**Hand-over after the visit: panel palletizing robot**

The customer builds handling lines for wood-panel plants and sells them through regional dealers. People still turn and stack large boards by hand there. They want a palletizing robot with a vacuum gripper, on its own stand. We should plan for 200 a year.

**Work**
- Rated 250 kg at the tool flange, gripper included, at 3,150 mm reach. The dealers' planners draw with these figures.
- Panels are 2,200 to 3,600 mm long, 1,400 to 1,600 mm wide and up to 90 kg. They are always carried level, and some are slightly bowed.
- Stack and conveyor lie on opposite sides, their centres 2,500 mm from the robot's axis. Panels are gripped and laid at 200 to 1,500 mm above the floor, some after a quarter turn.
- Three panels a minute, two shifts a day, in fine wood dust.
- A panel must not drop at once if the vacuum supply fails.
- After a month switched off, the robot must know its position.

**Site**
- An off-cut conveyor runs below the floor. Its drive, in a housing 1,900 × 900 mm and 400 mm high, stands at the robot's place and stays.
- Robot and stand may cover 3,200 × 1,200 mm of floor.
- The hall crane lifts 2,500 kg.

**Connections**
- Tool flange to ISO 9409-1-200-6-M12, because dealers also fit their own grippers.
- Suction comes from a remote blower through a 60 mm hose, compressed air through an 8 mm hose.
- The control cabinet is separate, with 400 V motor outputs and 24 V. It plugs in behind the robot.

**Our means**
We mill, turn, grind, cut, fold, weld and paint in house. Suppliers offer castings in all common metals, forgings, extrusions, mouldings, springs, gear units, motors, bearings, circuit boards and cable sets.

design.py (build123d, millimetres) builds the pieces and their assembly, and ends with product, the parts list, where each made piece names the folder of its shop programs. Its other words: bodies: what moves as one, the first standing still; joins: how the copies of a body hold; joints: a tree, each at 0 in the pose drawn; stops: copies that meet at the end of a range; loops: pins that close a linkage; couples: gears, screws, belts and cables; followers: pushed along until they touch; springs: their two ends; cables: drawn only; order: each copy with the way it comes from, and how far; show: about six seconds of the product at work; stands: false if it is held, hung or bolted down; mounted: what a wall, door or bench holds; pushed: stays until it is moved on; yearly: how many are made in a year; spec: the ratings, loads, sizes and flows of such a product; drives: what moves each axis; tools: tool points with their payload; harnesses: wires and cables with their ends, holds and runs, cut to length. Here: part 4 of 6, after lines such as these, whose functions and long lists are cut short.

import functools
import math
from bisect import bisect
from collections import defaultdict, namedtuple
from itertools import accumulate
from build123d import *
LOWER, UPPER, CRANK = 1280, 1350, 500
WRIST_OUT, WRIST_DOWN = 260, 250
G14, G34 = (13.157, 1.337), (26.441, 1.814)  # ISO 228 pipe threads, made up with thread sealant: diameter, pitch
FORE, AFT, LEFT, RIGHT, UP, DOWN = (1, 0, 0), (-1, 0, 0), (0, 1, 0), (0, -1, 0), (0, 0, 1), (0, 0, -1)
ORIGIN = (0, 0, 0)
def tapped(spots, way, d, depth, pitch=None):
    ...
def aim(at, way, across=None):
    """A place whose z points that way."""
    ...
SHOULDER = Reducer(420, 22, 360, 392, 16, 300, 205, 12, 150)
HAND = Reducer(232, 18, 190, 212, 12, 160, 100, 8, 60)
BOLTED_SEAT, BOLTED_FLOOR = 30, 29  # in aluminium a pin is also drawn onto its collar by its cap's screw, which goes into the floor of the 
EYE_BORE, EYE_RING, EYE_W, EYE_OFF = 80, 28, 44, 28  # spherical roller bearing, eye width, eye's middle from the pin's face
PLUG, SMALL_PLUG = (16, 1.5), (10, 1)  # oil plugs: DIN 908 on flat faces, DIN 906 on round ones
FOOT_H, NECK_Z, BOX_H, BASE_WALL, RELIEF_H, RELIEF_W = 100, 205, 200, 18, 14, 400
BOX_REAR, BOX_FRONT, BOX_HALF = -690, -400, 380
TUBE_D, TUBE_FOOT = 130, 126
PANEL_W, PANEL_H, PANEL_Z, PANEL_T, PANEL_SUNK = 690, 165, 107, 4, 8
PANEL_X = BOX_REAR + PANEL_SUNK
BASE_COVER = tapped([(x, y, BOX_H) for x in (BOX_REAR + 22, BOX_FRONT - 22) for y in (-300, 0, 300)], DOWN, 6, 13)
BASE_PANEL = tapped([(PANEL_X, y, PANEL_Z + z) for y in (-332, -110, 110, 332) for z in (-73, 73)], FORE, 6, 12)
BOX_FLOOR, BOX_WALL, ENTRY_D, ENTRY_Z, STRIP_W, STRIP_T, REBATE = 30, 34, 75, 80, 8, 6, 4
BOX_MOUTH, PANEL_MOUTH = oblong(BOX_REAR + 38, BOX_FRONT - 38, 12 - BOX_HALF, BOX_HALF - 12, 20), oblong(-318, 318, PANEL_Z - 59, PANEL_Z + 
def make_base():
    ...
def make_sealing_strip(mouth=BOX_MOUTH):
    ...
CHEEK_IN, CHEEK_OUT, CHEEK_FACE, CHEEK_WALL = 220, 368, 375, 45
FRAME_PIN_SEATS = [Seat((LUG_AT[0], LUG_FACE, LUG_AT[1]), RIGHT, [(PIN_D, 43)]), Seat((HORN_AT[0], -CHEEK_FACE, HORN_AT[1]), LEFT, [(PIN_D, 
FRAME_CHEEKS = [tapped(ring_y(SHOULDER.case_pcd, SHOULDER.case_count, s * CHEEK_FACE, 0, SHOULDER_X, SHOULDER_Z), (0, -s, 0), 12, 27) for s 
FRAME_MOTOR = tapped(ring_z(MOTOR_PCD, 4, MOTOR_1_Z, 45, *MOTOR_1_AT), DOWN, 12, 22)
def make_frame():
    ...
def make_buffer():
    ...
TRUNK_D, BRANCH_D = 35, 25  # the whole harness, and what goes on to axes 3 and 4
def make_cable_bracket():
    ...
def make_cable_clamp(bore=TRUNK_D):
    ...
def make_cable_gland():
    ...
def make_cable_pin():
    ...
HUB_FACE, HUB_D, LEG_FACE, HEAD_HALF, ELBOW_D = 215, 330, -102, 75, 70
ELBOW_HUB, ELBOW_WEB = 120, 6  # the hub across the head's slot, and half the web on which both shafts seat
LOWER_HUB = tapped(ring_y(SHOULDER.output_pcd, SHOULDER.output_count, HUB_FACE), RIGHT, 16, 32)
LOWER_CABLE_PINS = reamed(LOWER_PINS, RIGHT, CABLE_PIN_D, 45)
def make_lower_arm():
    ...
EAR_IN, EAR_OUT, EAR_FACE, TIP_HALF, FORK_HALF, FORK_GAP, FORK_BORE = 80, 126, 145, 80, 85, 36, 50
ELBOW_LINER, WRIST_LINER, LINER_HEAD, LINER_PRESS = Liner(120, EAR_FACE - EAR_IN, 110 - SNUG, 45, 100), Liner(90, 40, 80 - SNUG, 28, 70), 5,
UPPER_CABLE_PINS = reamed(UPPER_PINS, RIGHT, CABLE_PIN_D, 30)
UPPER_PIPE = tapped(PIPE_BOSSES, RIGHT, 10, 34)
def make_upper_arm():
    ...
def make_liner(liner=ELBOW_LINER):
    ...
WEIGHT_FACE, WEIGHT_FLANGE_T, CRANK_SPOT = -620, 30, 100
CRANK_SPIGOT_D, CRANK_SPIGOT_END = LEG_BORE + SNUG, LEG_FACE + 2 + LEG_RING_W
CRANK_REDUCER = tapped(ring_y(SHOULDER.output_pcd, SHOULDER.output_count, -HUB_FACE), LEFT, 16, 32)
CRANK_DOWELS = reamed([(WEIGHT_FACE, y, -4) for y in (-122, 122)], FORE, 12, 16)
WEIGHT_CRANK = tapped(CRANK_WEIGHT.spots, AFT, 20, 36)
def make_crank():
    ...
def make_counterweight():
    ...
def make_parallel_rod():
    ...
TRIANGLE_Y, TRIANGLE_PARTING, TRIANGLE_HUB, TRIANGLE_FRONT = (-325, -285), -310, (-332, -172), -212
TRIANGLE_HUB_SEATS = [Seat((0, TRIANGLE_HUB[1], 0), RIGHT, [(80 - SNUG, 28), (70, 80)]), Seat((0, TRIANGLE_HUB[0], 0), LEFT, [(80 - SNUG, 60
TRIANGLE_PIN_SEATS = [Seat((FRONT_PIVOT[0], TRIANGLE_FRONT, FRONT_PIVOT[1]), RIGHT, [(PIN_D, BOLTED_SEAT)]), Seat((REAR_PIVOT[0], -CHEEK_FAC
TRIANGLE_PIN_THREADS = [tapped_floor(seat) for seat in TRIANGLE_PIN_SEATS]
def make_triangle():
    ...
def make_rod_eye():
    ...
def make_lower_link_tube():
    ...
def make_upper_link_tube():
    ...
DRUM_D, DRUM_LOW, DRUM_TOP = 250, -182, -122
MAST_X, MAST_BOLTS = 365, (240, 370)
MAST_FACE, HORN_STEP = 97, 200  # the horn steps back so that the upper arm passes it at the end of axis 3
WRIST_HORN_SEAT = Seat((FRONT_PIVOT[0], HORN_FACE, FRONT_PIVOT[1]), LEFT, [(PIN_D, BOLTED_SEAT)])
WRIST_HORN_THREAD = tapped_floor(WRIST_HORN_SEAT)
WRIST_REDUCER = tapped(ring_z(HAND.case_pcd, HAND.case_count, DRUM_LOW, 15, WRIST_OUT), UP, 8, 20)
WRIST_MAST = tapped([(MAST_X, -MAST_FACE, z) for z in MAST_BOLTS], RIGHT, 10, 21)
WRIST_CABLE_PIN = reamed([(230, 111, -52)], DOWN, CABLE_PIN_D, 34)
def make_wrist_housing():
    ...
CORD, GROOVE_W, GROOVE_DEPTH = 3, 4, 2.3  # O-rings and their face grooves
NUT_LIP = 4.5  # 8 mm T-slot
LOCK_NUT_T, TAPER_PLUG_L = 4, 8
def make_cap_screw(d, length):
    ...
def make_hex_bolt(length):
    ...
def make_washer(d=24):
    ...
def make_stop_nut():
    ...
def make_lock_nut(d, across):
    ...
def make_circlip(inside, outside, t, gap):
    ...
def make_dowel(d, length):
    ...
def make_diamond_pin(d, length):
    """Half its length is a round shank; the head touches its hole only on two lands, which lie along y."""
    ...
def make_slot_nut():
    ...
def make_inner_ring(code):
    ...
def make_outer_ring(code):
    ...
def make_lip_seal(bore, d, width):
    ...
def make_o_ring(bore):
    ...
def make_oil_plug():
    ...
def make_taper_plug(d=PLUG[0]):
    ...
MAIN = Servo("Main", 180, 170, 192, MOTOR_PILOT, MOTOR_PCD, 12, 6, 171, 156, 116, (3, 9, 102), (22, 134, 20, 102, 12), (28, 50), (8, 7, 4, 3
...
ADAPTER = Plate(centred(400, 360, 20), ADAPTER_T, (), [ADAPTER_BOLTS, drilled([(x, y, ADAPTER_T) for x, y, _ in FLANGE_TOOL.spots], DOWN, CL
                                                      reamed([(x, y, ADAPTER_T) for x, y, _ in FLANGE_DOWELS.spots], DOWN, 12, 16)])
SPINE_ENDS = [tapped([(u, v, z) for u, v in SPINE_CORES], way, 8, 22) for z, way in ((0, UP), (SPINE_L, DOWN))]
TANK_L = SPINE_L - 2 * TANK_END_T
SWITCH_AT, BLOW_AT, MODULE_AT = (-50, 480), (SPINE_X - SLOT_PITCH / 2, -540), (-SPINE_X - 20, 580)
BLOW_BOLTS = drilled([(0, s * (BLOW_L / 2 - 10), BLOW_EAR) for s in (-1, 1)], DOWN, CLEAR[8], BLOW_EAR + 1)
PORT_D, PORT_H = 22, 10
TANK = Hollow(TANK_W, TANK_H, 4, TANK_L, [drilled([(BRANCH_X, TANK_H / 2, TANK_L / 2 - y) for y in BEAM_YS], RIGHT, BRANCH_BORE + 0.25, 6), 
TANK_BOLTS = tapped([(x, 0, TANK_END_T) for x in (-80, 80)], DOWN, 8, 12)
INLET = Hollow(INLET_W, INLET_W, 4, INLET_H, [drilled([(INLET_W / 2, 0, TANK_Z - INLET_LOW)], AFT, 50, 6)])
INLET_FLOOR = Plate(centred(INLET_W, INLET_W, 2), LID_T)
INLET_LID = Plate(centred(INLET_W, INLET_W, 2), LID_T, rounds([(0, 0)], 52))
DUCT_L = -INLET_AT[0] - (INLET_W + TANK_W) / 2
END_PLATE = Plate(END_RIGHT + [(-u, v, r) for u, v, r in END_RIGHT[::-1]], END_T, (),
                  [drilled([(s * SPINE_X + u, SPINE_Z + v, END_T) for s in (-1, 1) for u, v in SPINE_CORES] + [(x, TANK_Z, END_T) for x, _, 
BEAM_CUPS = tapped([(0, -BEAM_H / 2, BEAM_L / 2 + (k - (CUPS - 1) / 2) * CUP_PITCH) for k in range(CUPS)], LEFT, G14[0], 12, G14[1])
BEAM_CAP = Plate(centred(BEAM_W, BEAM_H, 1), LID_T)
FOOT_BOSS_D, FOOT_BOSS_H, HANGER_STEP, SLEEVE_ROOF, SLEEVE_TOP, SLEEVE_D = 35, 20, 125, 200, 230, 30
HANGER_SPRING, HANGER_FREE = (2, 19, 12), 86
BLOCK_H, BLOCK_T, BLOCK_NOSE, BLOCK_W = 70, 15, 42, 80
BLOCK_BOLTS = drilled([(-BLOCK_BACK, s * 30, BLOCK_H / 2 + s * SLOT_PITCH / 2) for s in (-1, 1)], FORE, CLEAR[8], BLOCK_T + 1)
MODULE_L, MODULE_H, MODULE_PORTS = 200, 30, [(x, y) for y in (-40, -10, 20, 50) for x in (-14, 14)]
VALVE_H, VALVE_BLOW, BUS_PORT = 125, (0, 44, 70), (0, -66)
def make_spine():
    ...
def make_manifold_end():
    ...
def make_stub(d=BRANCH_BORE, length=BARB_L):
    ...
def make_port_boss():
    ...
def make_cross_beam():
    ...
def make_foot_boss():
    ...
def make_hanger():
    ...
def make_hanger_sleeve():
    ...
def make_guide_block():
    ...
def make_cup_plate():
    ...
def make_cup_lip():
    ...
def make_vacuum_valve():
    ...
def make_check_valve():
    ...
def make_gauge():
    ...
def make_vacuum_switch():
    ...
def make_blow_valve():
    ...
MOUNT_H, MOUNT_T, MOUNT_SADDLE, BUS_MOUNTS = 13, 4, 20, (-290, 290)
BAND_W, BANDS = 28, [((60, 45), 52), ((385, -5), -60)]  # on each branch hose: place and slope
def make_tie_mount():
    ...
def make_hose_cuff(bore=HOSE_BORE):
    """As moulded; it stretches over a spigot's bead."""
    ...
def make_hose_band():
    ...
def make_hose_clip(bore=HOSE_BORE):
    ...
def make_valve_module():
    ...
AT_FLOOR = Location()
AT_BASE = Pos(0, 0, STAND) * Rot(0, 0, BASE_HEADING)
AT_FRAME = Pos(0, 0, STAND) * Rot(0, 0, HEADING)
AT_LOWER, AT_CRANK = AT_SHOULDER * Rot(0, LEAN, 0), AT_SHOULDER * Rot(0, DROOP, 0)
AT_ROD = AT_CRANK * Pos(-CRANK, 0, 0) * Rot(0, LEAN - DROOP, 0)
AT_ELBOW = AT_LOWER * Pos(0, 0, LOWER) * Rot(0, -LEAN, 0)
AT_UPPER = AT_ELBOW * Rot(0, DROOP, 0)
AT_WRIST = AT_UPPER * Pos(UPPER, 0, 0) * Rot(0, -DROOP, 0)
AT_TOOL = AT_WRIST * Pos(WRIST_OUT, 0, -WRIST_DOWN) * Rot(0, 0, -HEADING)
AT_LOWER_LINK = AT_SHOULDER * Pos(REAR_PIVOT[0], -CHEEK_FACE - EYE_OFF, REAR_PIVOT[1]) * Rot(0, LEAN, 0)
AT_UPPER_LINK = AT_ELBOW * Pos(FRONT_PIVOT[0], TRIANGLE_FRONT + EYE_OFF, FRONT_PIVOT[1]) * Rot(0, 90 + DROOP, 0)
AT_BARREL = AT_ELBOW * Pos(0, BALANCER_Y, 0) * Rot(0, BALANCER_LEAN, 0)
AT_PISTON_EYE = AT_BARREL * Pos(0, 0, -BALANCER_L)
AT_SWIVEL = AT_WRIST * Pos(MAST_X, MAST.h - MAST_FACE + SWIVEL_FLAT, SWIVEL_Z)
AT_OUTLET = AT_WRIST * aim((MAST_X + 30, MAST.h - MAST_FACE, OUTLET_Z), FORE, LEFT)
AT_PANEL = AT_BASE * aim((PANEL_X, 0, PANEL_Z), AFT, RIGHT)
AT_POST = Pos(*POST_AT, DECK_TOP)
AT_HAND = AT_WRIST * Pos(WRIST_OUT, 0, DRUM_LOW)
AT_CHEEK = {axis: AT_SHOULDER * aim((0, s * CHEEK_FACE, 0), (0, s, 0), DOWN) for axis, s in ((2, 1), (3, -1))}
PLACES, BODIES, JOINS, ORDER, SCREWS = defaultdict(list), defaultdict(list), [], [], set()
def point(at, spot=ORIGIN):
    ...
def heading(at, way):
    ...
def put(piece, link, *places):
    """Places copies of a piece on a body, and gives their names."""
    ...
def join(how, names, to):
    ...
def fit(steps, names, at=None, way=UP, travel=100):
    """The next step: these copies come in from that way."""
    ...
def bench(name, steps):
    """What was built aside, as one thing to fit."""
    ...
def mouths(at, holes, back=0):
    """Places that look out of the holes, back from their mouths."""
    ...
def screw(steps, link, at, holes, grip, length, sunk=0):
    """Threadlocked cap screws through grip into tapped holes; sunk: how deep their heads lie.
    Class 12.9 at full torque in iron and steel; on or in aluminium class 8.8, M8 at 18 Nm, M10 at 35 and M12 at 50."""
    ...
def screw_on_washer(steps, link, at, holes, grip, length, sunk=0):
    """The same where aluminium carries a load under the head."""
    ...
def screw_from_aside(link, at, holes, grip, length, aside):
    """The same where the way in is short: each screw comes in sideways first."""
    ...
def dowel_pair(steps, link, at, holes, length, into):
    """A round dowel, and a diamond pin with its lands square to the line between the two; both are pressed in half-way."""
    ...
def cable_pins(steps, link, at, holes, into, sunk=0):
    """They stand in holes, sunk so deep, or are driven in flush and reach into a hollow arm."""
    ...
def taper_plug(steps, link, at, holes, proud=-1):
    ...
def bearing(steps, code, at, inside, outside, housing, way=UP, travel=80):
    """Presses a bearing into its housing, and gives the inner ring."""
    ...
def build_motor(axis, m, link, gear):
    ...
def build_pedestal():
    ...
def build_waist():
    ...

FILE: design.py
def build_shoulder():
    steps = []
    arm = fit(steps, put("Lower arm", "lower arm", AT_LOWER))
    cable_pins(steps, "lower arm", AT_LOWER, LOWER_CABLE_PINS, arm)
    inner = bearing(steps, "6220", AT_LOWER * aim((0, CRANK_SPIGOT_END, 0), RIGHT), "crank", "lower arm", arm)
    join("press", inner, fit(steps, put("Crank", "crank", AT_CRANK), AT_FRAME, RIGHT, 60))
    fit(ORDER, bench("lower arm and crank", steps), AT_FLOOR, UP, 700)
    for axis, link, at_link, threads in ((2, "lower arm", AT_LOWER, LOWER_HUB), (3, "crank", AT_CRANK, CRANK_REDUCER)):
        at, s = AT_CHEEK[axis], 1 if axis == 2 else -1
        steps = []
        fit(steps, put("Shoulder case", "frame", at) + put("Shoulder carrier", link, at_link * aim((0, s * CHEEK_FACE, 0), (0, s, 0), DOWN)))
        for bore in HUB_RINGS:
            fit(steps, put(f"O-ring {bore}", link, at * Pos(0, 0, GROOVE_DEPTH - CORD / 2 - SHOULDER_L)), at, DOWN)
        fit(ORDER, bench(f"reducer {axis}", steps), at, UP, 200)
        screw(ORDER, "frame", AT_FRAME, FRAME_CHEEKS[axis - 2], SHOULDER.flange_t, 45)
        screw(ORDER, link, at_link, threads, SHOULDER_L + SHOULDER_HEADS, 160)
        on_case = at * Pos(0, 0, SHOULDER.flange_t)
        fit(ORDER, put(f"O-ring {COVER_RING}", "frame", on_case * Pos(0, 0, CORD / 2 - GROOVE_DEPTH)), at)
        fit(ORDER, put("Gear cover", "frame", on_case), at)
        screw(ORDER, "frame", at, SHOULDER_COVER, COVER_RIM, 30)
        fit(ORDER, put("Oil plug", "frame", *mouths(on_case, COVER_OIL)), at, UP, 30)
        fit(ORDER, build_motor(axis, MAIN, "frame", "Shoulder input gear"), at, UP, 150)
        screw(ORDER, "frame", on_case, COVER_MOTOR, MAIN.stack[0], 40)


def pin_fork(name, axle, link, at, rings, fork):
    along = at * aim(ORIGIN, RIGHT)
    join("press", rings, fit(ORDER, join("press", put(f"{name} pin", link, along), fork), at, LEFT, 2 * axle.half + 20))
    fit(ORDER, join("press", put(f"{name} sleeve", link, along), fork), at, RIGHT, 85)
    screw(ORDER, link, along, axle_thread(axle), axle.half + AXLE_HEAD - AXLE_SINK - axle.rings - AXLE_NOSE, 70)


def link_pin(steps, link, at, seat, into, piece="Link pin"):
    place = at * aim(seat.at, -Vector(seat.way))
    return place, fit(steps, join("press", put(piece, link, place), into), place, UP, 60)


def cap(link, place, section):
    fit(ORDER, put("Pivot cap", link, place * Pos(0, 0, section[-1][1] + CAP_GAP)), place, UP, 15)
    screw(ORDER, link, place, cap_thread(section), CAP_GRIP + CAP_GAP, 30)


def bolted_cap(link, place, at, thread):
    """The same where the screw passes through the pin into the casting."""
    ring_face = BOLTED_PIN[-1][1] + CAP_GAP
    fit(ORDER, put("Pivot cap", link, place * Pos(0, 0, ring_face)), place, UP, 15)
    screw(ORDER, link, at, thread, BOLTED_SEAT + ring_face + CAP_GRIP, 100)


def build_upper_arm():
    steps, ear_liners = [], []
    arm = fit(steps, put("Upper arm", "upper arm", AT_UPPER))
    cable_pins(steps, "upper arm", AT_UPPER, UPPER_CABLE_PINS, arm)
    for way in (LEFT, RIGHT):
        ear, tip = AT_UPPER * aim(ORIGIN, way), AT_UPPER * aim((UPPER, 0, 0), way)
        ear_liners.append(fit(steps, join("press", put("Elbow liner", "upper arm", ear * Pos(0, 0, EAR_FACE)), arm), ear, UP, 90))
        tip_liner = fit(steps, join("press", put("Wrist liner", "upper arm", tip * Pos(0, 0, TIP_HALF)), arm), tip, UP, 60)
        fit(steps, join("press", put("Seal 70x100", "upper arm", ear * Pos(0, 0, EAR_IN + 4)), ear_liners[-1]), ear)
        if way == RIGHT:
            fit(steps, put("Wrist spacer", "wrist", tip * Pos(0, 0, -WRIST_SPACER_L / 2)), tip, UP, 160)
        bearing(steps, "32010", tip * Pos(0, 0, WRIST_SPACER_L / 2), "wrist", "upper arm", tip_liner)
        fit(steps, join("press", put("Seal 60x80", "upper arm", tip * Pos(0, 0, TIP_HALF) * Rot(180, 0, 0)), tip_liner), tip)
    fit(ORDER, bench("upper arm", steps), AT_FLOOR, UP, 300)
    ears = [AT_ELBOW * aim(ORIGIN, way) for way in (LEFT, RIGHT)]
    shafts = [fit(ORDER, join("press", put(piece, "lower arm", ear), ["Lower arm-1"]), ear, UP, 150) for piece, ear in zip(("Balancer shaft", "Triangle shaft"), ears)]
    screw(ORDER, "lower arm", ears[0], ELBOW_TIE, ELBOW_WEB + TIE_HEAD, 260, TRIANGLE_NUT[1] - TIE_HEAD)
    for shaft, ear, liner in zip(shafts, ears, ear_liners):
        join("press", bearing(ORDER, "32014", ear * Pos(0, 0, ELBOW_BEARING), "lower arm", "upper arm", liner, UP, 260), shaft)
        fit(ORDER, put("Bearing nut", "lower arm", ear * Pos(0, 0, ELBOW_NUT[0])), ear, UP, 230)
        fit(ORDER, join("press", put("Seal 60x110", "upper arm", ear * Pos(0, 0, EAR_FACE) * Rot(180, 0, 0)), liner), ear, UP, 220)
    steps = []
    rod = fit(steps, put("Parallel rod", "parallel rod", AT_ROD))
    rings = [bearing(steps, "BS2-2208", AT_ROD * aim((0, -EYE_RING / 2, z), LEFT), link, "parallel rod", rod) for z, link in ((0, "crank"), (LOWER, "upper arm"))]
    ORDER.append({"put": bench("parallel rod", steps), "turn": {"at": point(AT_ROD), "axis": heading(AT_FRAME, LEFT), "angle": -15}, "from": UP, "travel": 300})
    for ring, link, at, fork in zip(rings, ("crank", "upper arm"), (AT_CRANK, AT_UPPER), (["Crank-1"], arm)):
        pin_fork("Fork", FORK_AXLE, link, at * Pos(-CRANK, 0, 0), ring, fork)
    dowel_pair(ORDER, "crank", AT_CRANK, CRANK_DOWELS, 30, ["Crank-1"])
    fit(ORDER, put("Counterweight", "crank", AT_CRANK), AT_CRANK, AFT)
    screw_from_aside("crank", AT_CRANK, WEIGHT_CRANK, WEIGHT_FLANGE_T, 60, lambda x, y, z: (0, 3 * y, 0))
    fit(ORDER, build_motor(1, MAIN, "frame", "Waist input gear"), AT_FLOOR, UP, 150)
    screw(ORDER, "frame", AT_FRAME, FRAME_MOTOR, MAIN.stack[0], 40)


def build_link(link, at, centres, pins):
    """A levelling rod; pins: the body and the pin at each end."""
    steps = []
    tube = fit(steps, put(f"{link.capitalize()} tube", link, at))
    ends = [at, at * Pos(0, 0, centres) * Rot(0, 180, 0)]
    eyes = [fit(steps, join("weld", put("Rod eye", link, end), tube), end, DOWN, 50) for end in ends]  # MAG, in a jig that sets the centres
    for end, eye, (holder, pin) in zip(ends, eyes, pins):
        join("press", bearing(steps, "BS2-2208", end * aim((0, -EYE_RING / 2, 0), LEFT), holder, link, eye), pin)
    return bench(link, steps)


def build_wrist():
    steps = []
    housing = fit(steps, put("Wrist housing", "wrist", AT_WRIST))
    on_horn, horn_pin = link_pin(steps, "wrist", AT_WRIST, WRIST_HORN_SEAT, housing, "Bolted link pin")
    output = AT_TOOL * Pos(0, 0, WRIST_DOWN + DRUM_LOW)
    fit(steps, put("Hand case", "wrist", AT_HAND) + put("Hand carrier", "tool", output), AT_FLOOR, DOWN)
    screw(steps, "wrist", AT_WRIST, WRIST_REDUCER, HAND.flange_t, 35)
    for port in HAND_OIL:
        taper_plug(steps, "wrist", AT_HAND, port)
    fit(steps, put("Tool flange", "tool", AT_TOOL), AT_FLOOR, DOWN)
    screw(steps, "tool", output, HAND_OUTPUT, FLANGE_T - FLANGE_SINK, 35)
    fit(ORDER, bench("wrist", steps), AT_WRIST, FORE, 250)
    pin_fork("Wrist", WRIST_AXLE, "wrist", AT_WRIST, ["Bearing 32010 inner-1", "Bearing 32010 inner-2"], housing)
    fit(ORDER, build_motor(4, SMALL, "wrist", "Hand input gear"), AT_FLOOR, UP, 150)
    screw(ORDER, "wrist", AT_HAND, HAND_MOTOR, SMALL.stack[0], 30)
    cable_pins(ORDER, "wrist", AT_WRIST, WRIST_CABLE_PIN, housing, 32)
    steps, shaft = [], AT_ELBOW * aim(ORIGIN, RIGHT)
    triangle = fit(steps, put("Triangle", "triangle", AT_ELBOW))
    for seat in TRIANGLE_HUB_SEATS:
        mouth = AT_ELBOW * aim(seat.at, -Vector(seat.way))
        if seat is TRIANGLE_HUB_SEATS[1]:
            fit(steps, put("Triangle spacer", "lower arm", mouth * Pos(0, 0, -seat.steps[0][1] - TRIANGLE_SPACER_L)), mouth, UP, 160)
        join("press", bearing(steps, "32010", mouth * Pos(0, 0, -seat.steps[0][1]), "lower arm", "triangle", triangle), ["Triangle shaft-1"])
    fit(steps, join("press", put("Seal 60x80", "triangle", shaft * Pos(0, 0, -TRIANGLE_HUB[1])), triangle), AT_ELBOW, LEFT)
    (on_front, front_pin), (on_rear, rear_pin) = [link_pin(steps, "triangle", AT_ELBOW, seat, triangle, "Bolted link pin") for seat in TRIANGLE_PIN_SEATS]
    fit(ORDER, build_link("upper link", AT_UPPER_LINK, UPPER, [("triangle", front_pin), ("wrist", horn_pin)]), AT_ELBOW, RIGHT)
    fit(ORDER, bench("triangle", steps), AT_ELBOW, RIGHT, 200)
    on_frame, frame_pin = link_pin(ORDER, "frame", AT_FRAME, FRAME_PIN_SEATS[1], ["Frame-1"])
    fit(ORDER, build_link("lower link", AT_LOWER_LINK, LOWER, [("frame", frame_pin), ("triangle", rear_pin)]), AT_ELBOW, RIGHT)
    fit(ORDER, put("Triangle nut", "lower arm", shaft * Pos(0, 0, TRIANGLE_NUT[0])), shaft, UP, 60)
    fit(ORDER, join("press", put("Hub cap", "triangle", shaft * Pos(0, 0, -TRIANGLE_HUB[0])), triangle), shaft, UP, 20)
    bolted_cap("wrist", on_horn, AT_WRIST, WRIST_HORN_THREAD)
    for place, thread in zip((on_front, on_rear), TRIANGLE_PIN_THREADS):
        bolted_cap("triangle", place, AT_ELBOW, thread)
    cap("frame", on_frame, LINK_PIN)


def build_balancer():
    on_lug, pin = link_pin(ORDER, "frame", AT_FRAME, FRAME_PIN_SEATS[0], ["Frame-1"])
    shell, steps, in_eye = [], [], aim((0, -EYE_RING / 2, 0), LEFT)
    barrel = fit(shell, put("Balancer barrel", "barrel", AT_BARREL))
    head = fit(shell, join("weld", put("Balancer head", "barrel", AT_BARREL), barrel), AT_BARREL)  # MAG, all round
    join("press", bearing(shell, "BS2-2208", AT_BARREL * in_eye, "lower arm", "barrel", head), ["Balancer shaft-1"])
    fit(shell, put("Service plug", "barrel", *mouths(AT_BARREL, HEAD_PLUGS)), AT_BARREL, UP, 30)
    taper_plug(shell, "barrel", AT_BARREL, BARREL_GREASE, 3)
    on_eye, on_gland = AT_PISTON_EYE * Pos(0, 0, PISTON_ROD_FOOT), AT_BARREL * Pos(0, 0, BARREL_LOW)
    rod = fit(steps, put("Piston rod", "piston", on_eye))
    eye = fit(steps, join("weld", put("Balancer eye", "piston", AT_PISTON_EYE), rod), AT_BARREL, DOWN)  # friction weld
    join("press", bearing(steps, "BS2-2208", AT_PISTON_EYE * in_eye, "frame", "piston", eye), pin)
    closure = []
    gland = fit(closure, put("Balancer gland", "barrel", on_gland))
    fit(closure, join("press", put("Gland bush", "barrel", on_gland), gland), AT_BARREL)
    fit(closure, join("press", put("Rod wiper", "barrel", on_gland), gland), AT_BARREL, DOWN)
    fit(steps, bench("balancer gland", closure), AT_BARREL, UP, 800)
    floor = AT_BARREL * Pos(0, 0, SPRING_FLOOR)
    fit(steps, join("press", put("Spring mandrel", "barrel", floor), gland), AT_BARREL, UP, 800)
    fit(steps, put("Outer spring", "barrel", floor) + put("Inner spring", "barrel", floor * Pos(0, 0, MANDREL_FOOT_T)), AT_BARREL, UP, 750)
    fit(steps, put("Spring guide", "piston", AT_BARREL * Pos(0, 0, PISTON_Z)), AT_BARREL)
    fit(steps, put("Piston", "piston", AT_BARREL * Pos(0, 0, PISTON_Z)), AT_BARREL)
    fit(steps, put("Bolt M24x60", "piston", AT_BARREL * Pos(0, 0, PISTON_Z + PISTON_T)), AT_BARREL)
    fit(steps, bench("barrel", shell), AT_BARREL, UP, 800)
    for holes in GLAND_HOLES:
        screw(steps, "barrel", on_gland, holes, (BARREL_D - BARREL_BORE) / 2, 20)
    fit(ORDER, bench("balancer", steps), AT_FRAME, LEFT)
    cap("frame", on_lug, LINK_PIN)
    cap("lower arm", AT_ELBOW * aim(ORIGIN, LEFT), BALANCER_SHAFT)


def build_panel():
    steps, inward = [], AT_PANEL * Rot(180, 0, 0)
    fit(steps, put("Connector panel", "stand", AT_PANEL))
    fit(steps, put("Power socket", "stand", AT_PANEL * Pos(*POWER_AT, PANEL_T)), AT_PANEL)
    screw(steps, "stand", AT_PANEL, PANEL_POWER, 4, 8)
    fit(steps, put("Button guard", "stand", *mouths(AT_PANEL, PANEL_BUTTONS)), AT_PANEL, UP, 50)
    for piece, holes, under in (("Signal socket", PANEL_SIGNAL, 0), ("Bus socket", PANEL_BUS, 0), ("Air bulkhead", PANEL_AIR, 0), ("Brake button", PANEL_BUTTONS, GUARD_T)):
        fit(steps, put(piece, "stand", *mouths(AT_PANEL, holes, under)), AT_PANEL, UP, 50)
        fit(steps, put(f"{piece} nut", "stand", *mouths(AT_PANEL, holes, -PANEL_T - LOCK_NUT_T)), inward, UP, 50)
    screw(steps, "stand", AT_PANEL, PANEL_EARTH, EARTH_RING_T, 5)
    fit(steps, put("Standoff", "stand", *mouths(AT_PANEL, PANEL_BOARD)), inward, UP, 30)
    fit(steps, put("Measurement board", "stand", inward * Pos(*BOARD_AT, STANDOFF_L)), inward)
    screw(steps, "stand", AT_PANEL, PANEL_BOARD, STANDOFF_L + BOARD_T, 6)
    fit(steps, put("Battery", "stand", inward * Pos(*BATTERY_AT, 0)), inward)
    screw(steps, "stand", AT_PANEL, PANEL_BATTERY, 4, 8)
    fit(ORDER, join("press", put("Cable gland", "stand", AT_BASE * aim((BOX_FRONT - 4, 0, ENTRY_Z), AFT)), ["Base-1"]), AT_PANEL, UP, 50)
    fit(ORDER, join("glue", put("Panel seal", "stand", AT_BASE * Plane.YZ.offset(PANEL_X + REBATE - STRIP_T).location), ["Base-1"]), AT_PANEL, UP, 30)
    fit(ORDER, bench("connector panel", steps), AT_PANEL)
    screw(ORDER, "stand", AT_BASE, BASE_PANEL, PANEL_T, 14)


def slot_nuts(steps, spots, way):
    """T-slot nuts, slid into the spine from its end."""
    places = [AT_TOOL * aim(spot, way, LEFT) * Pos(0, 0, -NUT_LIP) for spot in spots]
    fit(steps, put("Slot nut", "tool", *places), AT_TOOL, LEFT, SPINE_L + 50)
    return tapped(spots, -Vector(way), 8, 0)


def inward(y):
    """From a beam toward the valve module."""
    return 1 if y < MODULE_AT[1] else -1


VALVES = []  # each beam's valve and its place


def build_beam(number, y):
    steps, link, top = [], f"beam {number}", AT_TOOL * Pos(0, y, BEAM_TOP)
    along = top * aim((-BEAM_L / 2, 0, -BEAM_H / 2), FORE, LEFT)
    hangers = [top * Pos(s * HANGER_X, 0, 0) for s in (-1, 1)]
    beam = fit(steps, put("Cross beam", link, along))
    for z, way in ((-LID_T, DOWN), (BEAM_L, UP)):
        fit(steps, join("weld", put("Beam cap", link, along * Pos(0, 0, z)), beam), along, way, 30)  # TIG, vacuum-tight
    fit(steps, join("weld", put("Foot boss", link, *hangers), beam), top)  # all round; then both are faced and tapped in one setting
    fit(steps, put("Hanger rod", link, *hangers), top)
    fit(steps, put("Hanger spring", link, *[at * Pos(0, 0, HANGER_STEP) for at in hangers]), top, UP, 150)
    fit(steps, put("Cup plate", link, *(cups := [at * Rot(180, 0, 0) for at in mouths(along, BEAM_CUPS)])) + put("Cup lip", link, *cups), top, DOWN, 30)
    valve_at = top * Pos(VALVE_X, 0, 0) * Rot(0, 0, -35 * inward(y))
    valve = put("Outer valve" if number in (1, BEAMS) else "Vacuum valve", link, valve_at)
    VALVES.append((valve[0], valve_at))
    fit(steps, valve + put("Gauge", link, top * Pos(GAUGE_X, 0, 0)), top, UP, 30)
    fit(steps, put("Vacuum switch", link, top * Pos(SENSE_X, 0, 0)), top, UP, 30)
    fit(ORDER, bench(link, steps), top, DOWN, 250)
    fit(ORDER, put("Stop nut", link, *[at * Pos(0, 0, SLEEVE_TOP) for at in hangers]), top, UP, 30)


def build_gripper():
    dowel_pair(ORDER, "tool", AT_TOOL, FLANGE_DOWELS, 30, ["Tool flange-1"])
    fit(ORDER, put("Adapter plate", "tool", AT_TOOL * Pos(0, 0, -ADAPTER_T)), AT_TOOL, DOWN)
    screw_on_washer(ORDER, "tool", AT_TOOL, FLANGE_TOOL, ADAPTER_T, 55)
    for s in (-1, 1):
        steps = []
        fit(steps, put("Spine profile", "tool", AT_TOOL * aim((s * SPINE_X, SPINE_L / 2, SPINE_Z), RIGHT, FORE)))
        module = [(MODULE_AT[0], MODULE_AT[1] + u * (MODULE_L / 2 - 11), -ADAPTER_T) for u in (-1, 1)] if s < 0 else [(BLOW_AT[0], BLOW_AT[1] + v, -ADAPTER_T) for _, v, _ in BLOW_BOLTS.spots]
        hung = [(x, y, -ADAPTER_T) for x, y, _ in ADAPTER_BOLTS.spots if x * s > 0]
        way = UP if s < 0 else DOWN  # the bus lies on the left spine, the valves' cables under the right one
        spots = [(s * (SPINE_X + SLOT_PITCH / 2), y, SPINE_Z - s * SPINE_W / 2) for y in (BUS_MOUNTS if s < 0 else [v + 180 * inward(v) for v in BEAM_YS])]
        for row, face in [(hung + module + spots, UP)] if s < 0 else [(hung + module, UP), (spots, DOWN)]:
            slot_nuts(steps, row, face)
        flank = slot_nuts(steps, [(s * (HANGER_X + u), y + s * v, SPINE_Z - BLOCK_H / 2 + z) for y in BEAM_YS for u, v, z in BLOCK_BOLTS.spots], (s, 0, 0))
        blocks = fit(steps, put("Guide block", "tool", *[AT_TOOL * aim((s * HANGER_X, y, SPINE_Z - BLOCK_H / 2), UP, (s, 0, 0)) for y in BEAM_YS]), AT_TOOL, (s, 0, 0))
        screw(steps, "tool", AT_TOOL, flank, BLOCK_T, 25)
        sleeves = fit(steps, put("Hanger sleeve", "tool", *[AT_TOOL * Pos(s * HANGER_X, y, BEAM_TOP) for y in BEAM_YS]), AT_TOOL, UP, 200)
        for sleeve, block in zip(sleeves, blocks):
            join("press", [sleeve], [block])
        piece, spot = ("Valve module", MODULE_AT) if s < 0 else ("Blow-off valve", BLOW_AT)
        fit(steps, put(piece, "tool", AT_TOOL * Pos(*spot, -ADAPTER_T)), AT_TOOL)
        screw(steps, "tool", AT_TOOL, tapped(module, DOWN, 8, 0), 10, 20)
        fit(steps, put("Tie mount", "tool", *[AT_TOOL * aim(spot, way, (0, inward(spot[1]), 0)) for spot in spots]), AT_TOOL, way, 20)
        screw(steps, "tool", AT_TOOL, tapped(spots, -Vector(way), 8, 0), MOUNT_T, 14)
        fit(ORDER, bench("left spine" if s < 0 else "right spine", steps), AT_TOOL, DOWN)
        screw_on_washer(ORDER, "tool", AT_TOOL, tapped(hung, DOWN, 8, 0), ADAPTER_T, 45)
    steps, along, inlet = [], AT_TOOL * aim((0, TANK_L / 2, TANK_Z), RIGHT, FORE), AT_TOOL * Pos(*INLET_AT, INLET_LOW)
    tank = fit(steps, put("Manifold", "tool", along))
    tank_ends = [along * Rot(0, 180, 0), along * Pos(0, 0, TANK_L)]
    for at in tank_ends:
        fit(steps, join("weld", put("Manifold end", "tool", at), tank), at)  # TIG, vacuum-tight
    fit(steps, join("weld", put("Branch stub", "tool", *[AT_TOOL * Pos(BRANCH_X, y, TANK_Z + TANK_H / 2 - TANK.wall) for y in BEAM_YS]), tank), AT_TOOL)
    fit(steps, join("weld", put("Port boss", "tool", AT_TOOL * Pos(*SWITCH_AT, TANK_Z + TANK_H / 2 - PORT_H)), tank), AT_TOOL)
    duct = fit(steps, join("weld", put("Inlet duct", "tool", AT_TOOL * aim((-TANK_W / 2, INLET_AT[1], TANK_Z), AFT)), tank), AT_TOOL, AFT)
    box = fit(steps, join("weld", put("Inlet box", "tool", inlet), duct), AT_TOOL, AFT)
    fit(steps, join("weld", put("Inlet floor", "tool", inlet * Pos(0, 0, -LID_T)), box), AT_TOOL, DOWN)
    lid = fit(steps, join("weld", put("Inlet lid", "tool", inlet * Pos(0, 0, INLET_H)), box), AT_TOOL)
    stub = fit(steps, join("weld", put("Inlet stub", "tool", inlet * Pos(0, 0, INLET_H + LID_T)), lid), AT_TOOL)
    fit(steps, join("glue", put("Check valve", "tool", inlet * Pos(0, 0, INLET_H + LID_T)), stub), AT_TOOL)  # sealant, for a tight seat in the drawn tube
    fit(steps, put("Vacuum switch", "tool", AT_TOOL * Pos(*SWITCH_AT, TANK_Z + TANK_H / 2)), AT_TOOL, UP, 30)
    fit(ORDER, bench("manifold", steps), AT_TOOL, DOWN, 350)
    for at, ends in zip(tank_ends, SPINE_ENDS):
        fit(ORDER, put("End plate", "tool", at * Pos(0, -TANK_Z, TANK_END_T)), at)
        screw(ORDER, "tool", at, TANK_BOLTS, END_T, 22)
        for spine in PLACES["Spine profile"]:
            screw(ORDER, "tool", spine, ends, END_T, 30)
    for number, y in enumerate(BEAM_YS, 1):
        build_beam(number, y)


def weld_tails(steps, link, at, corners, pipe):
    for place in pipe_ends(corners):
        fit(steps, join("weld", put("Hose tail", link, at * place), pipe), at * place, UP, 30)

def build_vacuum_line():
    steps = []
    mast = fit(steps, put("Mast", "wrist", AT_WRIST * Pos(MAST_X, MAST.h / 2 - MAST_FACE, MAST_LOW)))
    fit(steps, join("weld", put("Outlet plate", "wrist", AT_OUTLET), mast), AT_WRIST, LEFT)  # TIG
    for piece, holes in (("Bus socket", OUTLET_SOCKET), ("Air bulkhead", OUTLET_AIR)):
        fit(steps, put(piece, "wrist", *mouths(AT_OUTLET, holes)), AT_OUTLET, UP, 50)
    fit(ORDER, bench("mast", steps), AT_WRIST, LEFT)
    screw_on_washer(ORDER, "wrist", AT_WRIST, WRIST_MAST, MAST.wall, 25, MAST.h)
    steps = []
    on_rotor = []
    swivel, rotor = fit(steps, put("Swivel body", "wrist", AT_SWIVEL)), fit(on_rotor, put("Swivel rotor", "swivel", AT_SWIVEL))
    for z in (SWIVEL_LOW, (SWIVEL_LOW + SWIVEL_TOP) / 2):
        join("press", bearing(on_rotor, "6012", AT_SWIVEL * Pos(0, 0, z), "swivel", "wrist", swivel), rotor)
    fit(on_rotor, join("snap", put("Shaft circlip", "swivel", AT_SWIVEL * Pos(0, 0, SHAFT_GROOVE[1])), rotor), AT_SWIVEL, UP, 30)
    fit(steps, bench("swivel rotor", on_rotor), AT_SWIVEL, DOWN)
    fit(steps, join("snap", put("Bore circlip", "wrist", AT_SWIVEL * Pos(0, 0, BORE_GROOVE[1])), swivel), AT_SWIVEL, DOWN)
    fit(steps, join("press", put("Seal 70x100", "wrist", AT_SWIVEL * Pos(0, 0, 10) * Rot(180, 0, 0)), swivel), AT_SWIVEL, DOWN)  # its lip toward the open air
    fit(ORDER, bench("swivel", steps), AT_WRIST, LEFT)
    screw_on_washer(ORDER, "wrist", AT_SWIVEL, SWIVEL_MAST, MAST.wall, 25, MAST.h)
    steps, along = [], AT_UPPER * ARM_PIPE_PLACE
    pipe = fit(steps, put("Arm pipe", "upper arm", along))
    for piece, spot, on_boss in zip(("Rear pipe tab", "Front pipe tab"), TAB_SPOTS, mouths(AT_UPPER, UPPER_PIPE)):
        tab = fit(steps, join("weld", put(piece, "upper arm", along * aim((spot.X, TAB_T / 2, spot.Z), RIGHT, FORE)), pipe), along, DOWN)  # MAG
        fit(steps, join("weld", put("Pipe spacer", "upper arm", on_boss), tab), along, RIGHT)
    for ear, way in ((UP, RIGHT), (DOWN, LEFT)):
        fit(steps, join("clamp", put("Pipe ring", "upper arm", *[along * aim((x, 0, 0), FORE, ear) for x in PIPE_RINGS]), pipe), along, way)
    weld_tails(steps, "upper arm", along, ARM_PIPE, pipe)
    fit(ORDER, bench("arm pipe", steps), AT_UPPER, LEFT)
    screw(ORDER, "upper arm", AT_UPPER, UPPER_PIPE, SPACER_L + TAB_T, 100)
    steps, top = [], POST_FOOT_T + POST_H
    foot = fit(steps, put("Post foot", "stand", AT_POST))
    post = fit(steps, join("weld", put("Post", "stand", AT_POST * Pos(0, 0, POST_FOOT_T)), foot), AT_POST)  # MAG fillets throughout
    gussets = put("Gusset", "stand", *[AT_POST * Rot(0, 0, a) * aim((POST_W / 2, GUSSET_T / 2, POST_FOOT_T), RIGHT, FORE) for a in GUSSET_ANGLES])
    fit(steps, join("weld", join("weld", gussets, post), foot), AT_POST, UP, POST_H + 50)
    fit(steps, join("weld", put("Post cap", "stand", AT_POST * Pos(0, -10, top)), post), AT_POST)
    boom = fit(steps, join("weld", put("Boom", "stand", AT_POST * BOOM_PLACE), post), AT_POST, RIGHT)
    pipe = fit(steps, join("weld", join("weld", put("Post pipe", "stand", AT_POST), post), boom), AT_POST, UP, 200)
    weld_tails(steps, "stand", AT_POST, POST_PIPE, pipe)
    arm = AT_POST * Pos(0, 0, REEL_ARM_Z)
    fit(steps, join("weld", put("Retractor arm", "stand", arm), post), AT_POST, FORE)
    fit(steps, put("Retractor", "stand", *[arm * aim(spot, DOWN, FORE) for spot in REEL_STUDS.spots]), AT_POST, DOWN, 30)
    fit(ORDER, bench("hose post", steps), AT_POST)
    screw_from_aside("stand", Pos(0, 0, DECK_LOW), DECK_POST, POST_FOOT_T, 45, lambda x, y, z: (x - POST_AT[0], 0, 0))


def clip_hoses():
    """The cuffs at both ends of each suction hose: its bore, and each spigot's body and mouth."""
    front, rear, _, above = (tail * Pos(0, 0, BARB_L) for tail in PLACES["Hose tail"])
    ends = {"boom": (HOSE_BORE, ("stand", above), ("upper arm", rear)),
            "arch": (HOSE_BORE, ("upper arm", front), ("wrist", AT_SWIVEL * Pos(0, 0, SWIVEL_H + BARB_L))),
            "gripper": (HOSE_BORE, ("swivel", AT_SWIVEL * aim((0, 0, -BARB_L - 10), DOWN)), ("tool", PLACES["Inlet stub"][0] * Pos(0, 0, BARB_L)))}
    for k, (stub, (_, valve)) in enumerate(zip(PLACES["Branch stub"], VALVES), 1):
        ends[f"branch {k}"] = (BRANCH_BORE, ("tool", stub * Pos(0, 0, BARB_L)), (f"beam {k}", valve * Pos(0, 0, VALVE_H)))
    spigots = iter(["Hose tail-4", "Hose tail-2", "Hose tail-1", "Swivel body-1", "Swivel rotor-1", "Inlet stub-1", *(name for k, (valve, _) in enumerate(VALVES, 1) for name in (f"Branch stub-{k}", valve))])
    for bore, *pair in ends.values():
        for link, at in pair:
            cuff = fit(ORDER, join("press", put(f"Hose cuff {bore}", link, at), [next(spigots)]), at, UP, 45)
            fit(ORDER, join("clamp", put(f"Hose clip {bore}", link, at), cuff), at, UP, 45)
    for k, x in enumerate(REEL_XS, 1):
        fit(ORDER, put("Hose saddle", f"saddle {k}", AT_POST * Pos(x, 0, REEL_ARM_Z - SADDLE_DROP)), AT_POST, DOWN)
    ORDER.append({"put": put("Hose band", "tool", *[AT_TOOL * Pos(x, y, z) * Rot(0, 90 - slope, 0) for y in BEAM_YS for (x, z), slope in BANDS]), "in_place": "tied"})
    return ends


build_pedestal()
build_waist()
build_shoulder()
build_upper_arm()
build_wrist()
build_balancer()
build_panel()
build_gripper()
build_vacuum_line()
HOSE_ENDS = clip_hoses()
fit(ORDER, join("glue", put("Cover seal", "stand", AT_BASE * Pos(0, 0, BOX_H - REBATE)), ["Base-1"]), AT_FLOOR, UP, 30)
fit(ORDER, put("Box cover", "stand", AT_BASE * Pos(0, 0, BOX_H)), AT_FLOOR, UP, 50)
screw(ORDER, "stand", AT_BASE, BASE_COVER, BOX_COVER.thickness, 14)


def copies(piece, shape):
    return [place * shape for place in PLACES[piece]]


if __name__ == "__main__":
    assembly = Compound(children=[
        *copies("Deck", make_plate(DECK)),  # Deck
        *copies("Pedestal web", make_plate(WEB)),  # Pedestal web
        *copies("Leg plate", make_plate(LEG_PLATE)),  # Leg plate
        *copies("Pedestal rib", make_plate(RIB)),  # Pedestal rib
        *copies("Sole plate", make_plate(SOLE)),  # Sole plate
        *copies("Cable tray", make_cable_tray()),  # Cable tray
        *copies("Post foot", make_plate(POST_FOOT)),  # Post foot
        *copies("Post", make_hollow(POST)),  # Post
        *copies("Gusset", make_plate(GUSSET)),  # Gusset
        *copies("Post cap", make_plate(POST_CAP)),  # Post cap
        *copies("Boom", make_boom()),  # Boom
        *copies("Post pipe", make_pipe(POST_PIPE)),  # Post pipe
        *copies("Hose tail", make_hose_tail()),  # Hose tail
        *copies("Retractor arm", make_plate(REEL_ARM)),  # Retractor arm
        *copies("Base", make_base()),  # Base
        *copies("Base shim", make_plate(SHIM)),  # Base shim
        *copies("Stop pin", make_plate(STOP_PIN)),  # Stop pin
        *copies("Box cover", make_plate(BOX_COVER)),  # Box cover
        *copies("Connector panel", make_plate(PANEL)),  # Connector panel
        *copies("Measurement board", make_measurement_board()),  # Measurement board
        *copies("Cable tube", make_cable_tube()),  # Cable tube
        *copies("Frame", make_frame()),  # Frame
        *copies("Cable bracket", make_cable_bracket()),  # Cable bracket
        *copies("Cable pin", make_cable_pin()),  # Cable pin
        *copies("Gear cover", make_gear_cover()),  # Gear cover
        *copies("Lower arm", make_lower_arm()),  # Lower arm
        *copies("Crank", make_crank()),  # Crank
        *copies("Counterweight", make_counterweight()),  # Counterweight
        *copies("Parallel rod", make_parallel_rod()),  # Parallel rod
        *copies("Upper arm", make_upper_arm()),  # Upper arm
        *copies("Triangle", make_triangle()),  # Triangle
        *copies("Rod eye", make_rod_eye()),  # Rod eye
        *copies("Lower link tube", make_lower_link_tube()),  # Lower link tube
        *copies("Upper link tube", make_upper_link_tube()),  # Upper link tube
        *copies("Wrist housing", make_wrist_housing()),  # Wrist housing
        *copies("Tool flange", make_tool_flange()),  # Tool flange
        *copies("Balancer shaft", make_balancer_shaft()),  # Balancer shaft
        *copies("Triangle shaft", make_triangle_shaft()),  # Triangle shaft
        *copies("Link pin", make_link_pin()),  # Link pin
        *copies("Bolted link pin", make_bolted_link_pin()),  # Bolted link pin
        *copies("Elbow liner", make_liner(ELBOW_LINER)),  # Elbow liner
        *copies("Wrist liner", make_liner(WRIST_LINER)),  # Wrist liner
        *copies("Wrist spacer", make_bearing_spacer(WRIST_SPACER_L)),  # Wrist spacer
        *copies("Triangle spacer", make_bearing_spacer(TRIANGLE_SPACER_L)),  # Triangle spacer
        *copies("Pivot cap", make_pivot_cap()),  # Pivot cap
        *copies("Hub cap", make_hub_cap()),  # Hub cap
        *copies("Fork pin", make_axle(FORK_AXLE)),  # Fork pin
        *copies("Fork sleeve", make_axle_sleeve(FORK_AXLE)),  # Fork sleeve
        *copies("Wrist pin", make_axle(WRIST_AXLE)),  # Wrist pin
        *copies("Wrist sleeve", make_axle_sleeve(WRIST_AXLE)),  # Wrist sleeve
        *copies("Balancer barrel", make_barrel()),  # Balancer barrel
        *copies("Balancer head", make_balancer_head()),  # Balancer head
        *copies("Balancer eye", make_balancer_eye()),  # Balancer eye
        *copies("Balancer gland", make_gland()),  # Balancer gland
        *copies("Gland bush", make_gland_bush()),  # Gland bush
        *copies("Piston", make_piston()),  # Piston
        *copies("Piston rod", make_piston_rod()),  # Piston rod
        *copies("Spring guide", make_spring_guide()),  # Spring guide
        *copies("Spring mandrel", make_spring_mandrel()),  # Spring mandrel
        *copies("Outer spring", make_spring(OUTER_SPRING, SPRING_FITTED)),  # Outer spring
        *copies("Inner spring", make_spring(INNER_SPRING, INNER_FITTED)),  # Inner spring
        *copies("Main motor flange", make_motor_flange(MAIN)),  # Main motor flange
        *copies("Main stator housing", make_stator_housing(MAIN)),  # Main stator housing
        *copies("Main motor shield", make_motor_shield(MAIN)),  # Main motor shield
        *copies("Main brake housing", make_brake_housing(MAIN)),  # Main brake housing
        *copies("Main motor lid", make_motor_lid(MAIN)),  # Main motor lid
        *copies("Main motor shaft", make_motor_shaft(MAIN)),  # Main motor shaft
        *copies("Wrist motor flange", make_motor_flange(SMALL)),  # Wrist motor flange
        *copies("Wrist stator housing", make_stator_housing(SMALL)),  # Wrist stator housing
        *copies("Wrist motor shield", make_motor_shield(SMALL)),  # Wrist motor shield
        *copies("Wrist brake housing", make_brake_housing(SMALL)),  # Wrist brake housing
        *copies("Wrist motor lid", make_motor_lid(SMALL)),  # Wrist motor lid
        *copies("Wrist motor shaft", make_motor_shaft(SMALL)),  # Wrist motor shaft
        *copies("Arm pipe", make_pipe(ARM_PIPE)),  # Arm pipe
        *copies("Rear pipe tab", make_plate(TABS[0])),  # Rear pipe tab
        *copies("Front pipe tab", make_plate(TABS[1])),  # Front pipe tab
        *copies("Pipe spacer", make_pipe_spacer()),  # Pipe spacer
        *copies("Mast", make_hollow(MAST)),  # Mast
        *copies("Outlet plate", make_plate(OUTLET)),  # Outlet plate
        *copies("Swivel body", make_swivel_body()),  # Swivel body
        *copies("Swivel rotor", make_swivel_rotor()),  # Swivel rotor
        *copies("Adapter plate", make_plate(ADAPTER)),  # Adapter plate
        *copies("Spine profile", make_spine()),  # Spine profile
        *copies("End plate", make_plate(END_PLATE)),  # End plate
        *copies("Guide block", make_guide_block()),  # Guide block
        *copies("Hanger sleeve", make_hanger_sleeve()),  # Hanger sleeve
        *copies("Hanger rod", make_hanger()),  # Hanger rod
        *copies("Hanger spring", make_spring(HANGER_SPRING, SLEEVE_ROOF - HANGER_STEP)),  # Hanger spring
        *copies("Manifold", make_hollow(TANK)),  # Manifold
        *copies("Manifold end", make_manifold_end()),  # Manifold end
        *copies("Branch stub", make_stub(BRANCH_BORE, BARB_L)),  # Branch stub
        *copies("Port boss", make_port_boss()),  # Port boss
        *copies("Inlet duct", make_stub(HOSE_BORE, DUCT_L)),  # Inlet duct
        *copies("Inlet box", make_hollow(INLET)),  # Inlet box
        *copies("Inlet floor", make_plate(INLET_FLOOR)),  # Inlet floor
        *copies("Inlet lid", make_plate(INLET_LID)),  # Inlet lid
        *copies("Inlet stub", make_hose_tail()),  # Inlet stub
        *copies("Cross beam", make_cross_beam()),  # Cross beam
        *copies("Beam cap", make_plate(BEAM_CAP)),  # Beam cap
        *copies("Foot boss", make_foot_boss()),  # Foot boss
        *copies("Waist carrier", make_waist_carrier()),  # Waist carrier
        *copies("Waist case", make_waist_case()),  # Waist case
        *copies("Centre gear", make_centre_gear()),  # Centre gear
        *copies("Waist input gear", make_input_gear(MAIN, 60)),  # Waist input gear
        *copies("Shoulder carrier", make_shoulder_carrier()),  # Shoulder carrier
        *copies("Shoulder case", make_shoulder_case()),  # Shoulder case
        *copies("Shoulder input gear", make_input_gear(MAIN, 41.5)),  # Shoulder input gear
        *copies("Hand carrier", make_hand_carrier()),  # Hand carrier
        *copies("Hand case", make_hand_case()),  # Hand case
        *copies("Hand input gear", make_input_gear(SMALL, 29.5)),  # Hand input gear
        *copies("Main stator", make_stator(MAIN)),  # Main stator
        *copies("Main rotor", make_rotor(MAIN)),  # Main rotor
        *copies("Wrist stator", make_stator(SMALL)),  # Wrist stator
        *copies("Wrist rotor", make_rotor(SMALL)),  # Wrist rotor
        *copies("Main brake", make_brake(MAIN)),  # Main brake
        *copies("Main brake disc", make_brake_disc(MAIN)),  # Main brake disc
        *copies("Wrist brake", make_brake(SMALL)),  # Wrist brake
        *copies("Wrist brake disc", make_brake_disc(SMALL)),  # Wrist brake disc
        *copies("Resolver stator", make_resolver_stator()),  # Resolver stator
        *copies("Resolver rotor", make_resolver_rotor()),  # Resolver rotor
        *copies("Main key", make_key(MAIN.key)),  # Main key
        *copies("Wrist key", make_key(SMALL.key)),  # Wrist key
        *copies("Main brake key", make_key(MAIN.brake_key)),  # Main brake key
        *copies("Wrist brake key", make_key(SMALL.brake_key)),  # Wrist brake key
        *copies("Main wave washer", make_wave_washer(MAIN)),  # Main wave washer
        *copies("Wrist wave washer", make_wave_washer(SMALL)),  # Wrist wave washer
        *copies("Shaft circlip", make_circlip(SHAFT_GROOVE[0], 68, SHAFT_CLIP_T, 4)),  # Shaft circlip
        *copies("Bore circlip", make_circlip(86, BORE_GROOVE[0], BORE_CLIP_T, 20)),  # Bore circlip
        *copies("Main shaft seal", make_lip_seal(30, MAIN.seal, SEAL_W)),  # Main shaft seal
        *copies("Wrist shaft seal", make_lip_seal(20, SMALL.seal, SEAL_W)),  # Wrist shaft seal
        *copies("Seal 130x160", make_lip_seal(TUBE_D, 160, 12)),  # Seal 130x160
        *copies("Seal 70x100", make_lip_seal(ELBOW_D, 100, 10)),  # Seal 70x100
        *copies("Seal 60x110", make_lip_seal(ELBOW_NECK, 110, SEAL_W)),  # Seal 60x110
        *copies("Seal 60x80", make_lip_seal(ELBOW_NECK, 80, SEAL_W)),  # Seal 60x80
        *copies("Rod wiper", make_rod_wiper()),  # Rod wiper
        *copies("O-ring 90", make_o_ring(SMALL.pilot + 10)),  # O-ring 90
        *copies("O-ring 120", make_o_ring(MAIN.pilot + 10)),  # O-ring 120
        *copies("O-ring 165", make_o_ring(HUB_RINGS[0])),  # O-ring 165
        *copies("O-ring 255", make_o_ring(COVER_RING)),  # O-ring 255
        *copies("O-ring 345", make_o_ring(WAIST_FOOT_RING)),  # O-ring 345
        *copies("O-ring 485", make_o_ring(WAIST_CASE_RING)),  # O-ring 485
        *copies("Oil plug", make_oil_plug()),  # Oil plug
        *copies("Service plug", make_service_plug()),  # Service plug
        *copies("Taper plug M16", make_taper_plug(PLUG[0])),  # Taper plug M16
        *copies("Taper plug M10", make_taper_plug(SMALL_PLUG[0])),  # Taper plug M10
        *copies("Bearing nut", make_bearing_nut(ELBOW_D, 92, ELBOW_NUT)),  # Bearing nut
        *copies("Triangle nut", make_bearing_nut(TRIANGLE_D, 70, TRIANGLE_NUT)),  # Triangle nut
        *copies("Buffer", make_buffer()),  # Buffer
        *copies("Cover seal", make_sealing_strip(BOX_MOUTH)),  # Cover seal
        *copies("Panel seal", make_sealing_strip(PANEL_MOUTH)),  # Panel seal
        *copies("Cable gland", make_cable_gland()),  # Cable gland
        *copies("Cable clamp 35", make_cable_clamp(TRUNK_D)),  # Cable clamp 35
        *copies("Cable clamp 25", make_cable_clamp(BRANCH_D)),  # Cable clamp 25
        *copies("M23 socket", make_m23_socket()),  # M23 socket
        *copies("M12 socket", make_m12_socket()),  # M12 socket
        *copies("Bus socket", make_m12_socket()),  # Bus socket
        *copies("Signal socket", make_m23_socket()),  # Signal socket
        *copies("Signal socket nut", make_lock_nut(POWER_THREAD[0], 24)),  # Signal socket nut
        *copies("Bus socket nut", make_lock_nut(SIGNAL_THREAD[0], 19)),  # Bus socket nut
        *copies("Air bulkhead nut", make_lock_nut(G14[0], 17)),  # Air bulkhead nut
        *copies("Brake button nut", make_lock_nut(BUTTON_THREAD[0], 19)),  # Brake button nut
        *copies("Power socket", make_power_socket()),  # Power socket
        *copies("Air bulkhead", make_air_bulkhead()),  # Air bulkhead
        *copies("Brake button", make_button()),  # Brake button
        *copies("Button guard", make_button_guard()),  # Button guard
        *copies("Standoff", make_standoff()),  # Standoff
        *copies("Battery", make_battery()),  # Battery
        *copies("Lamp body", make_lamp_body()),  # Lamp body
        *copies("Lamp lens", make_lamp_lens()),  # Lamp lens
        *copies("Cup plate", make_cup_plate()),  # Cup plate
        *copies("Cup lip", make_cup_lip()),  # Cup lip
        *copies("Vacuum valve", make_vacuum_valve()),  # Vacuum valve
        *copies("Outer valve", make_vacuum_valve()),  # Outer valve
        *copies("Check valve", make_check_valve()),  # Check valve
        *copies("Gauge", make_gauge()),  # Gauge
        *copies("Vacuum switch", make_vacuum_switch()),  # Vacuum switch
        *copies("Blow-off valve", make_blow_valve()),  # Blow-off valve
        *copies("Valve module", make_valve_module()),  # Valve module
        *copies("Tie mount", make_tie_mount()),  # Tie mount
        *copies("Pipe ring", make_pipe_ring()),  # Pipe ring
        *copies("Hose cuff 60", make_hose_cuff(HOSE_BORE)),  # Hose cuff 60
        *copies("Hose clip 60", make_hose_clip(HOSE_BORE)),  # Hose clip 60
        *copies("Hose cuff 32", make_hose_cuff(BRANCH_BORE)),  # Hose cuff 32
        *copies("Hose clip 32", make_hose_clip(BRANCH_BORE)),  # Hose clip 32
        *copies("Hose band", make_hose_band()),  # Hose band
        *copies("Hose saddle", make_hose_saddle()),  # Hose saddle
        *copies("Retractor", make_retractor()),  # Retractor
        *copies("Slot nut", make_slot_nut()),  # Slot nut
        *copies("Stop nut", make_stop_nut()),  # Stop nut
        *copies("Washer M8", make_washer(8)),  # Washer M8
        *copies("Washer M10", make_washer(10)),  # Washer M10
        *copies("Washer M12", make_washer(12)),  # Washer M12
        *copies("Washer M24", make_washer(24)),  # Washer M24
        *copies("Bolt M24x60", make_hex_bolt(60)),  # Bolt M24x60
        *copies("Bolt M24x120", make_hex_bolt(120)),  # Bolt M24x120
        *copies("Dowel 12x30", make_dowel(12, 30)),  # Dowel 12x30
        *copies("Diamond pin 12x30", make_diamond_pin(12, 30)),  # Diamond pin 12x30
        *copies("Dowel 20x45", make_dowel(20, 45)),  # Dowel 20x45
        *copies("Dowel 20x120", make_dowel(20, 120)),  # Dowel 20x120
        *copies("Bearing 6003 inner", make_inner_ring("6003")),  # Bearing 6003 inner
        *copies("Bearing 6003 outer", make_outer_ring("6003")),  # Bearing 6003 outer
        *copies("Bearing 6204 inner", make_inner_ring("6204")),  # Bearing 6204 inner
        *copies("Bearing 6204 outer", make_outer_ring("6204")),  # Bearing 6204 outer
        *copies("Bearing 6205 inner", make_inner_ring("6205")),  # Bearing 6205 inner
        *copies("Bearing 6205 outer", make_outer_ring("6205")),  # Bearing 6205 outer
        *copies("Bearing 6206 inner", make_inner_ring("6206")),  # Bearing 6206 inner
        *copies("Bearing 6206 outer", make_outer_ring("6206")),  # Bearing 6206 outer
        *copies("Bearing 6012 inner", make_inner_ring("6012")),  # Bearing 6012 inner
        *copies("Bearing 6012 outer", make_outer_ring("6012")),  # Bearing 6012 outer
        *copies("Bearing 6220 inner", make_inner_ring("6220")),  # Bearing 6220 inner
        *copies("Bearing 6220 outer", make_outer_ring("6220")),  # Bearing 6220 outer
        *copies("Bearing 32010 inner", make_inner_ring("32010")),  # Bearing 32010 inner
        *copies("Bearing 32010 outer", make_outer_ring("32010")),  # Bearing 32010 outer
        *copies("Bearing 32014 inner", make_inner_ring("32014")),  # Bearing 32014 inner
        *copies("Bearing 32014 outer", make_outer_ring("32014")),  # Bearing 32014 outer
        *copies("Bearing BS2-2208 inner", make_inner_ring("BS2-2208")),  # Bearing BS2-2208 inner
        *copies("Bearing BS2-2208 outer", make_outer_ring("BS2-2208")),  # Bearing BS2-2208 outer
        *copies("Screw M3x6", make_cap_screw(3, 6)),  # Screw M3x6
        *copies("Screw M3x8", make_cap_screw(3, 8)),  # Screw M3x8
        *copies("Screw M4x5", make_cap_screw(4, 5)),  # Screw M4x5
        *copies("Screw M4x8", make_cap_screw(4, 8)),  # Screw M4x8
        *copies("Screw M5x20", make_cap_screw(5, 20)),  # Screw M5x20
        *copies("Screw M5x25", make_cap_screw(5, 25)),  # Screw M5x25
        *copies("Screw M5x45", make_cap_screw(5, 45)),  # Screw M5x45
        *copies("Screw M5x120", make_cap_screw(5, 120)),  # Screw M5x120
        *copies("Screw M6x12", make_cap_screw(6, 12)),  # Screw M6x12
        *copies("Screw M6x14", make_cap_screw(6, 14)),  # Screw M6x14
        *copies("Screw M6x30", make_cap_screw(6, 30)),  # Screw M6x30
        *copies("Screw M6x40", make_cap_screw(6, 40)),  # Screw M6x40
        *copies("Screw M6x50", make_cap_screw(6, 50)),  # Screw M6x50
        *copies("Screw M6x55", make_cap_screw(6, 55)),  # Screw M6x55
        *copies("Screw M6x150", make_cap_screw(6, 150)),  # Screw M6x150
        *copies("Screw M8x14", make_cap_screw(8, 14)),  # Screw M8x14
        *copies("Screw M8x20", make_cap_screw(8, 20)),  # Screw M8x20
        *copies("Screw M8x22", make_cap_screw(8, 22)),  # Screw M8x22
        *copies("Screw M8x25", make_cap_screw(8, 25)),  # Screw M8x25
        *copies("Screw M8x30", make_cap_screw(8, 30)),  # Screw M8x30
        *copies("Screw M8x35", make_cap_screw(8, 35)),  # Screw M8x35
        *copies("Screw M8x45", make_cap_screw(8, 45)),  # Screw M8x45
        *copies("Screw M8x50", make_cap_screw(8, 50)),  # Screw M8x50
        *copies("Screw M10x20", make_cap_screw(10, 20)),  # Screw M10x20
        *copies("Screw M10x25", make_cap_screw(10, 25)),  # Screw M10x25
        *copies("Screw M10x30", make_cap_screw(10, 30)),  # Screw M10x30
        *copies("Screw M10x35", make_cap_screw(10, 35)),  # Screw M10x35
        *copies("Screw M10x100", make_cap_screw(10, 100)),  # Screw M10x100
        *copies("Screw M12x30", make_cap_screw(12, 30)),  # Screw M12x30
        *copies("Screw M12x40", make_cap_screw(12, 40)),  # Screw M12x40
